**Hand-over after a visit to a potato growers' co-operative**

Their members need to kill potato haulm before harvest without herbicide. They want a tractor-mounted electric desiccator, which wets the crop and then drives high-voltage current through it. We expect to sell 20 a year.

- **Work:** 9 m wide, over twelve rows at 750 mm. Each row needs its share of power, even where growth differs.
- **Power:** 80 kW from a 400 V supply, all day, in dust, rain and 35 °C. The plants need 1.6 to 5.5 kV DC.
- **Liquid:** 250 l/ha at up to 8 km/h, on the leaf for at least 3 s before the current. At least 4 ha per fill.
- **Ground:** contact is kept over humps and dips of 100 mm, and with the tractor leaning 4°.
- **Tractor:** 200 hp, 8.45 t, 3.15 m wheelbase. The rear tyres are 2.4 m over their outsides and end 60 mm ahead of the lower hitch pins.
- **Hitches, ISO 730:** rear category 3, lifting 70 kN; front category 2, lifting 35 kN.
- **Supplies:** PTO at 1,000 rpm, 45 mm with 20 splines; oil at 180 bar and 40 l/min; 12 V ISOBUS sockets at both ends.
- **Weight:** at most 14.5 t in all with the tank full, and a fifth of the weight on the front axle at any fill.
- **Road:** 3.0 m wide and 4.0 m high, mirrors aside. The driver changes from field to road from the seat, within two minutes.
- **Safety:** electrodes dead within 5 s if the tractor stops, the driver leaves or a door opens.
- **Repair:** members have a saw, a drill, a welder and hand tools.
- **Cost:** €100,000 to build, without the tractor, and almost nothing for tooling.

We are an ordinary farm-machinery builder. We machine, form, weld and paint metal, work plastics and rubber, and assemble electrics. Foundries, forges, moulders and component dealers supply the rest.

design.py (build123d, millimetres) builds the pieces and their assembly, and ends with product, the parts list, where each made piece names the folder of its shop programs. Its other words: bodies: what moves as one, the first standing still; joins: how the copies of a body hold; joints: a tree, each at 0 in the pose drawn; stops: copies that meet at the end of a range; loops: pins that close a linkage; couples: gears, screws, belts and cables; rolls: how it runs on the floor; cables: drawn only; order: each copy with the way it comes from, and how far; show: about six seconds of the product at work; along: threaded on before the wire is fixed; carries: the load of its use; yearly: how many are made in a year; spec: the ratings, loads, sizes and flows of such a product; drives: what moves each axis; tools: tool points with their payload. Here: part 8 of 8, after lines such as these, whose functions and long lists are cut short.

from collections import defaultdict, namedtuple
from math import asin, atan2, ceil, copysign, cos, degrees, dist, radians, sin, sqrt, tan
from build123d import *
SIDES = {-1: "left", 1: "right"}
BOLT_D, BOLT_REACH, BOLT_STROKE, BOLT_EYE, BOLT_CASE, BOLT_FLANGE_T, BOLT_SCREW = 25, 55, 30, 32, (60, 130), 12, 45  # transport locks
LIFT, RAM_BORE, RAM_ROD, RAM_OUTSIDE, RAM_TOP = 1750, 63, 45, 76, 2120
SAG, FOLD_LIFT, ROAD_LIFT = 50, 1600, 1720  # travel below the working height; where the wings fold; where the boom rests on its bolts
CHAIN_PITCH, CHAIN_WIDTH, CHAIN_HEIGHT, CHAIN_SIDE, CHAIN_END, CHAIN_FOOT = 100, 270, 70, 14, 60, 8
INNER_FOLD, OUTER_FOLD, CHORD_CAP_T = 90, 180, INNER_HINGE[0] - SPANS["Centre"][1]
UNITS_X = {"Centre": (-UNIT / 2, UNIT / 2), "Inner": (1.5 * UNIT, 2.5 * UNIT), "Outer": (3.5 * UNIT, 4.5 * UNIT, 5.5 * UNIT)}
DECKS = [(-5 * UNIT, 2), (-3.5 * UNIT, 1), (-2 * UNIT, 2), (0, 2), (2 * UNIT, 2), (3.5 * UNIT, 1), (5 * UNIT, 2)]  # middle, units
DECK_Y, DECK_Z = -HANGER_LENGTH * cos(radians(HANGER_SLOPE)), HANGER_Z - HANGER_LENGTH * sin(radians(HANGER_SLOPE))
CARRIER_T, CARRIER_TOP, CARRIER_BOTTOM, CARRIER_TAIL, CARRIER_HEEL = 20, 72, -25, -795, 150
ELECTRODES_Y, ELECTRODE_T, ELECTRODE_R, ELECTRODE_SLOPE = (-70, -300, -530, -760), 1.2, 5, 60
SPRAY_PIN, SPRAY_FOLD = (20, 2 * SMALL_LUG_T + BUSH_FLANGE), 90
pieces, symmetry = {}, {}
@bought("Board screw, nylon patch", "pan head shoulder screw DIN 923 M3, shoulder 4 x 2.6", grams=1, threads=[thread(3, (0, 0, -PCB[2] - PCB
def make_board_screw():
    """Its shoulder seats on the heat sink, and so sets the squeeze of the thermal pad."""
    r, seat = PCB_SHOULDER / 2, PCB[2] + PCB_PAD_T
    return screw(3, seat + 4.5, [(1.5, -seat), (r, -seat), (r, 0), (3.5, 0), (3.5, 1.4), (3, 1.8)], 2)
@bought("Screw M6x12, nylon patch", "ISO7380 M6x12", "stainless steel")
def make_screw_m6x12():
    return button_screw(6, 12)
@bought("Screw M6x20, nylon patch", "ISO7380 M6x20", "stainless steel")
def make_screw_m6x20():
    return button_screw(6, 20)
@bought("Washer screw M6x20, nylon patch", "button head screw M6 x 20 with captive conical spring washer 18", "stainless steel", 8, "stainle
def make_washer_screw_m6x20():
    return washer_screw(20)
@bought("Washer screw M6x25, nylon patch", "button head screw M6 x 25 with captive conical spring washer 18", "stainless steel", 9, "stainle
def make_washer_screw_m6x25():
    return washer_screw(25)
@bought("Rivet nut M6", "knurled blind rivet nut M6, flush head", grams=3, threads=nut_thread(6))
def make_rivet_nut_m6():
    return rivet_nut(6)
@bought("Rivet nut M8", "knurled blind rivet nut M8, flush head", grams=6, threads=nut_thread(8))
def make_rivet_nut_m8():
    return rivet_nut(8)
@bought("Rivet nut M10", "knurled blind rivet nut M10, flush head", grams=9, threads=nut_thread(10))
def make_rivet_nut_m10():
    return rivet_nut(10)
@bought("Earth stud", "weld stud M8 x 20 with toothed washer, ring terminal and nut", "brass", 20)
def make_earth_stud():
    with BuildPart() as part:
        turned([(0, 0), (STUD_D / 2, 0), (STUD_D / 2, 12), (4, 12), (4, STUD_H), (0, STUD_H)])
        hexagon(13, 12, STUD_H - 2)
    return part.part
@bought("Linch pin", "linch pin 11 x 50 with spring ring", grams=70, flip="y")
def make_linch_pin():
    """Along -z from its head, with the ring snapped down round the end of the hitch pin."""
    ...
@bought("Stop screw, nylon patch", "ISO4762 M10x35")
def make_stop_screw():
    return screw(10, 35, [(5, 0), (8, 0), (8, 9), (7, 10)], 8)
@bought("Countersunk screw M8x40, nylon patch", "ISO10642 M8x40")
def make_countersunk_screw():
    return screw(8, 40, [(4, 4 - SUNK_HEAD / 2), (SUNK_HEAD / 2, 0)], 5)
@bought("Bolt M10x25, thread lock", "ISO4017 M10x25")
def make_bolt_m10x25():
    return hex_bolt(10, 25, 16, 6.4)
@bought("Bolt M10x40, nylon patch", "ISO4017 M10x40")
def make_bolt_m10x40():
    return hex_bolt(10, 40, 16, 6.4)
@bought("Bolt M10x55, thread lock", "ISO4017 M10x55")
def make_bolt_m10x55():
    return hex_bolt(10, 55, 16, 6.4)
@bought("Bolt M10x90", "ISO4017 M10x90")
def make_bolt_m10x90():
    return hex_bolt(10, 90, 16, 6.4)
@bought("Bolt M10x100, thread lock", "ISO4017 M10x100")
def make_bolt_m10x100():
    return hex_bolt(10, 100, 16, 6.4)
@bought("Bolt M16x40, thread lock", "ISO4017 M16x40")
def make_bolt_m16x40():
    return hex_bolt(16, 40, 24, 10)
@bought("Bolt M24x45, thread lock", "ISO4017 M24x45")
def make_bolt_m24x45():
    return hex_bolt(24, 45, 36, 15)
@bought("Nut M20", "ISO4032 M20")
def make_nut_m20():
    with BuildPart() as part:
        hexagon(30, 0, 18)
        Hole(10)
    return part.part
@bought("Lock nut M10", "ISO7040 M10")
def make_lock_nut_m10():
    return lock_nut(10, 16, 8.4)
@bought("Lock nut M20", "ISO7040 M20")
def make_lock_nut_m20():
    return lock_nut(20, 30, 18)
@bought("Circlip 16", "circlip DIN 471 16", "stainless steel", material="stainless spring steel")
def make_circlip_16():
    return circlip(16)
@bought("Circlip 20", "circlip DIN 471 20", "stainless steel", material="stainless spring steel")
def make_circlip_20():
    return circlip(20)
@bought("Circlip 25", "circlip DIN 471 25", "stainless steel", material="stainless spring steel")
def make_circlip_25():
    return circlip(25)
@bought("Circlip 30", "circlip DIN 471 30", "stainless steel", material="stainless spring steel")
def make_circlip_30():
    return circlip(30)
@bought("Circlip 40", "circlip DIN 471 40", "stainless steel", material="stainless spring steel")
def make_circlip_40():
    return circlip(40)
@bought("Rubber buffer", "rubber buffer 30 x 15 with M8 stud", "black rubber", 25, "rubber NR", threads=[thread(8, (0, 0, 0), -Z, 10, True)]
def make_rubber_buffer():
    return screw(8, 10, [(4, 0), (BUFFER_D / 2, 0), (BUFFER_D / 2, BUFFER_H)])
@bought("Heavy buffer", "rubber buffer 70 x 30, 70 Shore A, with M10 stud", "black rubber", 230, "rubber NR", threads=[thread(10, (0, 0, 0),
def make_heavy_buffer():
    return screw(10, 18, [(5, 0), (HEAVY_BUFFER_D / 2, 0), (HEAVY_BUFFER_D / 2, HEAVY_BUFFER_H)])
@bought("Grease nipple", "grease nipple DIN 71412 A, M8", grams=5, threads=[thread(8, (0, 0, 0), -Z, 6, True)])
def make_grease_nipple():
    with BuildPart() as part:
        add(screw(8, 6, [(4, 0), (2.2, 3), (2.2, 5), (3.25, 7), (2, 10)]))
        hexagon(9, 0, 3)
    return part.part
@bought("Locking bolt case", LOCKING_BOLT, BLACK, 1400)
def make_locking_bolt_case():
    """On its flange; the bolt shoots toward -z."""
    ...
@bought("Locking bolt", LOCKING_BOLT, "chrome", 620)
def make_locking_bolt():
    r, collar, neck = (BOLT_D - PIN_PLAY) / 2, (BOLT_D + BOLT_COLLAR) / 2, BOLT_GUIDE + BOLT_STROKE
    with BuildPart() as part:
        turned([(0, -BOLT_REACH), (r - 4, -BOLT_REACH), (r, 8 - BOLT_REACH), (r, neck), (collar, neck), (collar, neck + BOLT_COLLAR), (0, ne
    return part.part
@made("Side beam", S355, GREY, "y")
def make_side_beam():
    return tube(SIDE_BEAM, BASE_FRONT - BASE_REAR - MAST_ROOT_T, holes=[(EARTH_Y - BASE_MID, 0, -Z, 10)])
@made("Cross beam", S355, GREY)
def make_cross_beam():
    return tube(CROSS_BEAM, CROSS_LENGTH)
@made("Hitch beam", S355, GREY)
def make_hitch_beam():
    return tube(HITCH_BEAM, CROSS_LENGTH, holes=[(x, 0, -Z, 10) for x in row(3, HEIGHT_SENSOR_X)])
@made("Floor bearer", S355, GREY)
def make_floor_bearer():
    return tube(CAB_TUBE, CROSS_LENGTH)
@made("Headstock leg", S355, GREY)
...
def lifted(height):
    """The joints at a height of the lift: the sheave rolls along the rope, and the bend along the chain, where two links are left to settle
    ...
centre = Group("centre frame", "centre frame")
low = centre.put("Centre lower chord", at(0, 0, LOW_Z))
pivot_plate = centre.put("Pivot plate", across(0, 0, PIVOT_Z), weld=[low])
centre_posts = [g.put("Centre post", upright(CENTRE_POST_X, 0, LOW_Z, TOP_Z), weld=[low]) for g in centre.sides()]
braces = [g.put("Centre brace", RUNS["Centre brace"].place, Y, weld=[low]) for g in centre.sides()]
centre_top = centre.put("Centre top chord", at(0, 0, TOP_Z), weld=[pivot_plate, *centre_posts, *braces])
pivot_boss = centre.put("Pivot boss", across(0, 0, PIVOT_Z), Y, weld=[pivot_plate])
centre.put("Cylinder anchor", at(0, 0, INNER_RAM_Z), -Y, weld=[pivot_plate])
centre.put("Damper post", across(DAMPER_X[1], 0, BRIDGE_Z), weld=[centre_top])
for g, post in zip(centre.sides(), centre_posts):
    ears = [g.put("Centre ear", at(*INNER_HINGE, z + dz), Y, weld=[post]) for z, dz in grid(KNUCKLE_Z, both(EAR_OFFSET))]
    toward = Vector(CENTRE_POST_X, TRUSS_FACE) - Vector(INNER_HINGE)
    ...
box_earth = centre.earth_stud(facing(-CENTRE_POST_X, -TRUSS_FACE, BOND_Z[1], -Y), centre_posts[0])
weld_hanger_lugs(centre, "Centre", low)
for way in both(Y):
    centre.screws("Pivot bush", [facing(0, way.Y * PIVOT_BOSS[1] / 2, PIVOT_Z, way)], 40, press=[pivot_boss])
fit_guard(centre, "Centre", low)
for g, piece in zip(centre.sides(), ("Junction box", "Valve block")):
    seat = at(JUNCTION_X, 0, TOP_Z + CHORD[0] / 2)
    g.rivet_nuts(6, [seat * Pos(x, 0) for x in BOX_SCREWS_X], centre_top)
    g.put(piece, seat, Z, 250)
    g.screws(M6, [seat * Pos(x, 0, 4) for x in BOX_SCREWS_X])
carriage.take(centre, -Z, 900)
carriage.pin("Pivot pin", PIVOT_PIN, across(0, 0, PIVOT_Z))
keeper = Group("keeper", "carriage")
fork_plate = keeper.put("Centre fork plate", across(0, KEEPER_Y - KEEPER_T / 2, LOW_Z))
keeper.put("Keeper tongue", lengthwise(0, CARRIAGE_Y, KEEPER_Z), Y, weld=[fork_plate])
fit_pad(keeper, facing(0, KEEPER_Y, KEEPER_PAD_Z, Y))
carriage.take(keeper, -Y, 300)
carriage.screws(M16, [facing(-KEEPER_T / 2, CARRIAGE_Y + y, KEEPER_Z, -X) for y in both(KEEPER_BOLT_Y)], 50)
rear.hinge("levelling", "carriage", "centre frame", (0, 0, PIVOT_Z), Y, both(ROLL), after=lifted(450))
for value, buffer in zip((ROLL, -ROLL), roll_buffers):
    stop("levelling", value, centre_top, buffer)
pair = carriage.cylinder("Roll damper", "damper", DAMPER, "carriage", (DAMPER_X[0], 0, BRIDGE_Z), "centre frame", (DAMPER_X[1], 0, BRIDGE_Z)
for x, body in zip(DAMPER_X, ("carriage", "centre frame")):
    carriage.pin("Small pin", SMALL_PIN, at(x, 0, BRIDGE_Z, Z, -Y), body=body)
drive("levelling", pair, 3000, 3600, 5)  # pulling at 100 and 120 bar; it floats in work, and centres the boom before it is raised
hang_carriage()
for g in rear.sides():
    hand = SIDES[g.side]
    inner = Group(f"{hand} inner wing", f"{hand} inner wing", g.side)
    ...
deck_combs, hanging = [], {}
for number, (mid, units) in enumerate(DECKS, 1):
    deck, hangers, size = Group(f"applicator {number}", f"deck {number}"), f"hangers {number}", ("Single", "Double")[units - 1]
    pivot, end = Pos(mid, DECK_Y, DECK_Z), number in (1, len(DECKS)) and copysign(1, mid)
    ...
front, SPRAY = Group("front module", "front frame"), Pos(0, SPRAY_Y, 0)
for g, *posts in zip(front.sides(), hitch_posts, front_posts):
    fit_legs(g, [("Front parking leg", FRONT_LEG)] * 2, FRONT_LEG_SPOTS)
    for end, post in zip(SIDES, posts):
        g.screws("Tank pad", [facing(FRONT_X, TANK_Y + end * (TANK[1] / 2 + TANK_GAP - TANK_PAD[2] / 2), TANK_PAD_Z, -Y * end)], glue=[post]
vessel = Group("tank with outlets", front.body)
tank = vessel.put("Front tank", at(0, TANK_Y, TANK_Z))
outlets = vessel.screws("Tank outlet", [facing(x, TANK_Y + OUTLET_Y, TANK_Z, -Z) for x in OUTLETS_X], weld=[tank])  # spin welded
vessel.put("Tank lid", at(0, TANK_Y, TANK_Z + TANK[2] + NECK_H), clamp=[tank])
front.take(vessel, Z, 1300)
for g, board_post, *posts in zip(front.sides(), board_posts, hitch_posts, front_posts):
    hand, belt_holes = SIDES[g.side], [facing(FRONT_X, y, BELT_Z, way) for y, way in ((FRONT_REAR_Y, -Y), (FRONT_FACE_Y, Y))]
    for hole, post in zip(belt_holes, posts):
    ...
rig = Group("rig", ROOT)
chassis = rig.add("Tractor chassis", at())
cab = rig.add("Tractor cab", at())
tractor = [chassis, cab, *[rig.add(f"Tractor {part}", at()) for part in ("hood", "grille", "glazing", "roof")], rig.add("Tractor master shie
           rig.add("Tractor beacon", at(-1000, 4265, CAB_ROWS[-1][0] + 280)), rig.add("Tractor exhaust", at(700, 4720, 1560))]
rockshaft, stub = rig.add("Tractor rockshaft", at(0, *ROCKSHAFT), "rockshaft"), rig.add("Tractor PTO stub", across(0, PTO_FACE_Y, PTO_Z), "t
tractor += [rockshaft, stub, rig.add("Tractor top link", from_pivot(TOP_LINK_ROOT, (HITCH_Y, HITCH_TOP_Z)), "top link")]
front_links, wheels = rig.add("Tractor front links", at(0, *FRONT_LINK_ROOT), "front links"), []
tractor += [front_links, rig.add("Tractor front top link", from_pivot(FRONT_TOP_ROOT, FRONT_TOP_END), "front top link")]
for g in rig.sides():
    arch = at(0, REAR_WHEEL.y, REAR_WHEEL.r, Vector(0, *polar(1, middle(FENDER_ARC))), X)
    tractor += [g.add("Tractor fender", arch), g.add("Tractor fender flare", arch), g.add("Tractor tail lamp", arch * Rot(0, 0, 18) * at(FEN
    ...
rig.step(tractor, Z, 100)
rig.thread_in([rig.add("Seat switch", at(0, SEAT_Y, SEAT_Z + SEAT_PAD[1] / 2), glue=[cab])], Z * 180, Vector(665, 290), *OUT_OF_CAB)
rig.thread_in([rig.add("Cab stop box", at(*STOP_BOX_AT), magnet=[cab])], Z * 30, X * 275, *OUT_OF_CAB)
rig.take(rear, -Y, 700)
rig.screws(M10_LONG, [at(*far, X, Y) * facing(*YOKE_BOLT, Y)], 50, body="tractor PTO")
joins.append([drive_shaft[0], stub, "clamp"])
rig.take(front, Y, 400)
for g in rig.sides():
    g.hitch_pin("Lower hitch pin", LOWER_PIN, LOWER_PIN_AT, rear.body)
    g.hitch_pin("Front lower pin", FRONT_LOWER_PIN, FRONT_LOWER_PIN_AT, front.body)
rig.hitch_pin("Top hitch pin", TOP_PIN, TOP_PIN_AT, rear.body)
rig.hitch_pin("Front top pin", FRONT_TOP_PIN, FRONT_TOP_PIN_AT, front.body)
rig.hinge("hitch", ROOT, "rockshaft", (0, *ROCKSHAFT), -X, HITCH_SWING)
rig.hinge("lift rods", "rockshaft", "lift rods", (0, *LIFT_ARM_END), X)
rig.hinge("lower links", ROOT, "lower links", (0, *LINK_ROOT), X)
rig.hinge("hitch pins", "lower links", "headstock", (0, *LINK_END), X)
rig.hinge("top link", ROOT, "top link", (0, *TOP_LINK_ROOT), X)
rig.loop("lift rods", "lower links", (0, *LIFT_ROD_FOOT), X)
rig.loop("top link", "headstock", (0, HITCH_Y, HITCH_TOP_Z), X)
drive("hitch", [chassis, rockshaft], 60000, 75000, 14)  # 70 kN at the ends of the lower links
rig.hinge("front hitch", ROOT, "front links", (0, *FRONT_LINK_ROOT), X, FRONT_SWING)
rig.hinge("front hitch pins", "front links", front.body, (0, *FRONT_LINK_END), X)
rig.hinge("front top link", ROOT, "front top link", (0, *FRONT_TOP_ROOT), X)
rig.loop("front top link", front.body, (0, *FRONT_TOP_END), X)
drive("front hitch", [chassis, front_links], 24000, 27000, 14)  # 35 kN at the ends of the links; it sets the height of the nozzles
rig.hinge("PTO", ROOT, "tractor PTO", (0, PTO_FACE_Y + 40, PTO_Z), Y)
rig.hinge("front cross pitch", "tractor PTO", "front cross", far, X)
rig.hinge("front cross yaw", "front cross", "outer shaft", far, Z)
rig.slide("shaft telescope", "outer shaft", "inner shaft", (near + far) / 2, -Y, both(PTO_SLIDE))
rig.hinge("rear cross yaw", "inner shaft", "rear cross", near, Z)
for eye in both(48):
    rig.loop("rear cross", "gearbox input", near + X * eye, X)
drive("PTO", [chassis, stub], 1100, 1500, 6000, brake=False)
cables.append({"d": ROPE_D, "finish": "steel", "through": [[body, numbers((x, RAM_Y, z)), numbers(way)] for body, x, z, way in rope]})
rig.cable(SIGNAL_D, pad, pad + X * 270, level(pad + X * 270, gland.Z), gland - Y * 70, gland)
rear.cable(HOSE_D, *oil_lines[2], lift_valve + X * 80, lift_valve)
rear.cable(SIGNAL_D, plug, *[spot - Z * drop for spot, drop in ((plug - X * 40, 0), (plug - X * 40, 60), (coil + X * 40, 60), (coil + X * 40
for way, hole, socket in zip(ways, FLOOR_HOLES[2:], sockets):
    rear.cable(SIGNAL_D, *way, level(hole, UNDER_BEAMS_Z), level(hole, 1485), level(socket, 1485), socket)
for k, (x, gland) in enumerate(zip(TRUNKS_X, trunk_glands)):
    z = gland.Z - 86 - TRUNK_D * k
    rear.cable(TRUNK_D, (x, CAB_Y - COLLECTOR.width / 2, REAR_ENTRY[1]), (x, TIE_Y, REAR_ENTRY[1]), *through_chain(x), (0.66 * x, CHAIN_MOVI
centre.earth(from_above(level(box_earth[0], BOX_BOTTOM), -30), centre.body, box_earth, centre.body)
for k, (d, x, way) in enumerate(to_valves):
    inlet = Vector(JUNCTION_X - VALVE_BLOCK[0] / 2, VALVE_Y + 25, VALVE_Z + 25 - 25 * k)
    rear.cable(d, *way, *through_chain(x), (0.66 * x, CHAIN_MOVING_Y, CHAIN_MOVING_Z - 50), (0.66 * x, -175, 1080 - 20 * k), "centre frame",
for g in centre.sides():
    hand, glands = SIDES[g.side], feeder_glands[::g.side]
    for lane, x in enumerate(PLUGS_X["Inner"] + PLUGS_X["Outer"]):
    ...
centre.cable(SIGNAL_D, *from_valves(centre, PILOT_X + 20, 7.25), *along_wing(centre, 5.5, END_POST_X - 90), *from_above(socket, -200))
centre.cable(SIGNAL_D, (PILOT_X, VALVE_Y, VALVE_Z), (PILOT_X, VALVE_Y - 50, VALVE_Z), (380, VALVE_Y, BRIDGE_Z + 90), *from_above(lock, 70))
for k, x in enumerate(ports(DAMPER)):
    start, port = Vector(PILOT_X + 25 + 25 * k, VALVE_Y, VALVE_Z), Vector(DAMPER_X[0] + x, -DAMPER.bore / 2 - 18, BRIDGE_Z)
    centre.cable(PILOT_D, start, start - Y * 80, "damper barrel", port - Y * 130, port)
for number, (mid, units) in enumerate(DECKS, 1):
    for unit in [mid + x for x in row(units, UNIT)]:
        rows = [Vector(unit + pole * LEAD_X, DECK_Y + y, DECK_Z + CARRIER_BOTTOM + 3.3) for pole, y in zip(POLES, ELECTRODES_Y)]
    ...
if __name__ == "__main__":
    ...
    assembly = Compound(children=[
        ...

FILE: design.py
        *copies("Spray tip tube", make_spray_tip_tube()),  # Spray tip tube

        *copies("Breakaway hinge body", make_breakaway_hinge_body()),  # Breakaway hinge body
        *copies("Breakaway hinge swivel", make_breakaway_hinge_swivel()),  # Breakaway hinge swivel
        *copies("Spray cylinder barrel", make_spray_cylinder_barrel()),  # Spray cylinder barrel
        *copies("Spray cylinder rod", make_spray_cylinder_rod()),  # Spray cylinder rod
        *copies("Centre nozzle pipe", make_centre_nozzle_pipe()),  # Centre nozzle pipe
        *copies("Wing nozzle pipe", make_wing_nozzle_pipe()),  # Wing nozzle pipe
        *copies("Tip nozzle pipe", make_tip_nozzle_pipe()),  # Tip nozzle pipe
        *copies("Centre pipe tab", make_centre_pipe_tab()),  # Centre pipe tab
        *copies("Wing pipe tab", make_wing_pipe_tab()),  # Wing pipe tab
        *copies("Nozzle", make_nozzle()),  # Nozzle
        *copies("Nozzle clamp", make_nozzle_clamp()),  # Nozzle clamp
        *copies("Pipe inlet", make_pipe_inlet()),  # Pipe inlet
        *copies("Pipe end", make_pipe_end()),  # Pipe end
        *copies("Tractor chassis", make_tractor_chassis()),  # Tractor chassis
        *copies("Tractor hood", make_tractor_hood()),  # Tractor hood
        *copies("Tractor grille", make_tractor_grille()),  # Tractor grille
        *copies("Tractor cab", make_tractor_cab()),  # Tractor cab
        *copies("Tractor glazing", make_tractor_glazing()),  # Tractor glazing
        *copies("Tractor roof", make_tractor_roof()),  # Tractor roof
        *copies("Tractor beacon", make_tractor_beacon()),  # Tractor beacon
        *copies("Tractor exhaust", make_tractor_exhaust()),  # Tractor exhaust
        *copies("Tractor fender", make_tractor_fender()),  # Tractor fender
        *copies("Tractor fender flare", make_tractor_fender_flare()),  # Tractor fender flare
        *copies("Tractor tail lamp", make_tractor_tail_lamp()),  # Tractor tail lamp
        *copies("Rear tyre", make_rear_tyre()),  # Rear tyre
        *copies("Front tyre", make_front_tyre()),  # Front tyre
        *copies("Rear rim", make_rear_rim()),  # Rear rim
        *copies("Front rim", make_front_rim()),  # Front rim
        *copies("Tractor lower link", make_tractor_lower_link()),  # Tractor lower link
        *copies("Tractor lift rod", make_tractor_lift_rod()),  # Tractor lift rod
        *copies("Tractor rockshaft", make_tractor_rockshaft()),  # Tractor rockshaft
        *copies("Tractor top link", make_tractor_top_link()),  # Tractor top link
        *copies("Tractor front links", make_tractor_front_links()),  # Tractor front links
        *copies("Tractor front top link", make_tractor_front_top_link()),  # Tractor front top link
        *copies("Tractor master shield", make_tractor_master_shield()),  # Tractor master shield
        *copies("Tractor PTO stub", make_tractor_pto_stub()),  # Tractor PTO stub
        *copies("PTO yoke", make_pto_yoke()),  # PTO yoke
        *copies("PTO cross", make_pto_cross()),  # PTO cross
        *copies("PTO shaft outer half", make_pto_shaft_outer_half()),  # PTO shaft outer half
        *copies("PTO shaft inner half", make_pto_shaft_inner_half()),  # PTO shaft inner half
    ])

TREAD_SHOW = [{"move": {"roll": 700 * k, "PTO": 360 * k, "front hitch": -12 * (k % 3),
                        **{f"{joint} {n}": sign * 14 * (k < 3) * ((n + k) % 2) for n in range(1, len(DECKS) + 1) for joint, sign in (("float", -1), ("pitch", 1))}},
               "seconds": 0.7, "steady": True} for k in (1, 2, 3)]
LIFT_SHOW = [{"move": {**lifted(height), **{joint: end * min(height / 1400, 1) ** 2 for joint, end in hanging.items()}}, "seconds": 0.2, "steady": True}
             for height in range(2 * CHAIN_PITCH, FOLD_LIFT + 1, 2 * CHAIN_PITCH)]
FOLD_SHOW = {"move": {f"{hand} {joint} fold": end for hand in SIDES.values() for joint, end in (("inner", INNER_FOLD), ("outer", OUTER_FOLD), ("spray", SPRAY_FOLD))}, "seconds": 2.2}
LOCK_SHOW = [{"move": lifted(LIFT), "seconds": 0.4}, {"move": {f"{hand} {joint} lock": BOLT_STROKE for hand in SIDES.values() for joint in ("lift", "spray")}, "seconds": 0.3},
             {"move": lifted(ROAD_LIFT), "seconds": 0.2}]

product = {
    "name": "Tractor-mounted electric desiccator field robot, 9 m",
    "yearly": 20,
    "pieces": pieces,
    "bodies": bodies,
    "joins": joins,
    "joints": joints,
    "stops": stops,
    "loops": loops,
    "couples": couples,
    "drives": drives,
    "cables": cables,
    "order": rig.steps,
    "rolls": {"along": [0, 1, 0], "wheels": wheels},
    "tools": [{"on": deck_combs[end][end], "at": numbers((side * UNITS_X["Outer"][-1], DECK_Y + ELECTRODES_Y[-1], DECK_Z + CARRIER_BOTTOM)), "payload_kg": 5} for end, side in ((0, -1), (-1, 1))],  # wet haulm and soil
    "carries": [{"on": [tank], "newtons": 13000}],  # 1,300 l of liquid
    "show": [*TREAD_SHOW, *LIFT_SHOW, FOLD_SHOW, *LOCK_SHOW, {"move": {"hitch": 10}, "seconds": 0.6}],
    "spec": {"grams": 11600000, "volts": 400, "watts": 80000},
}
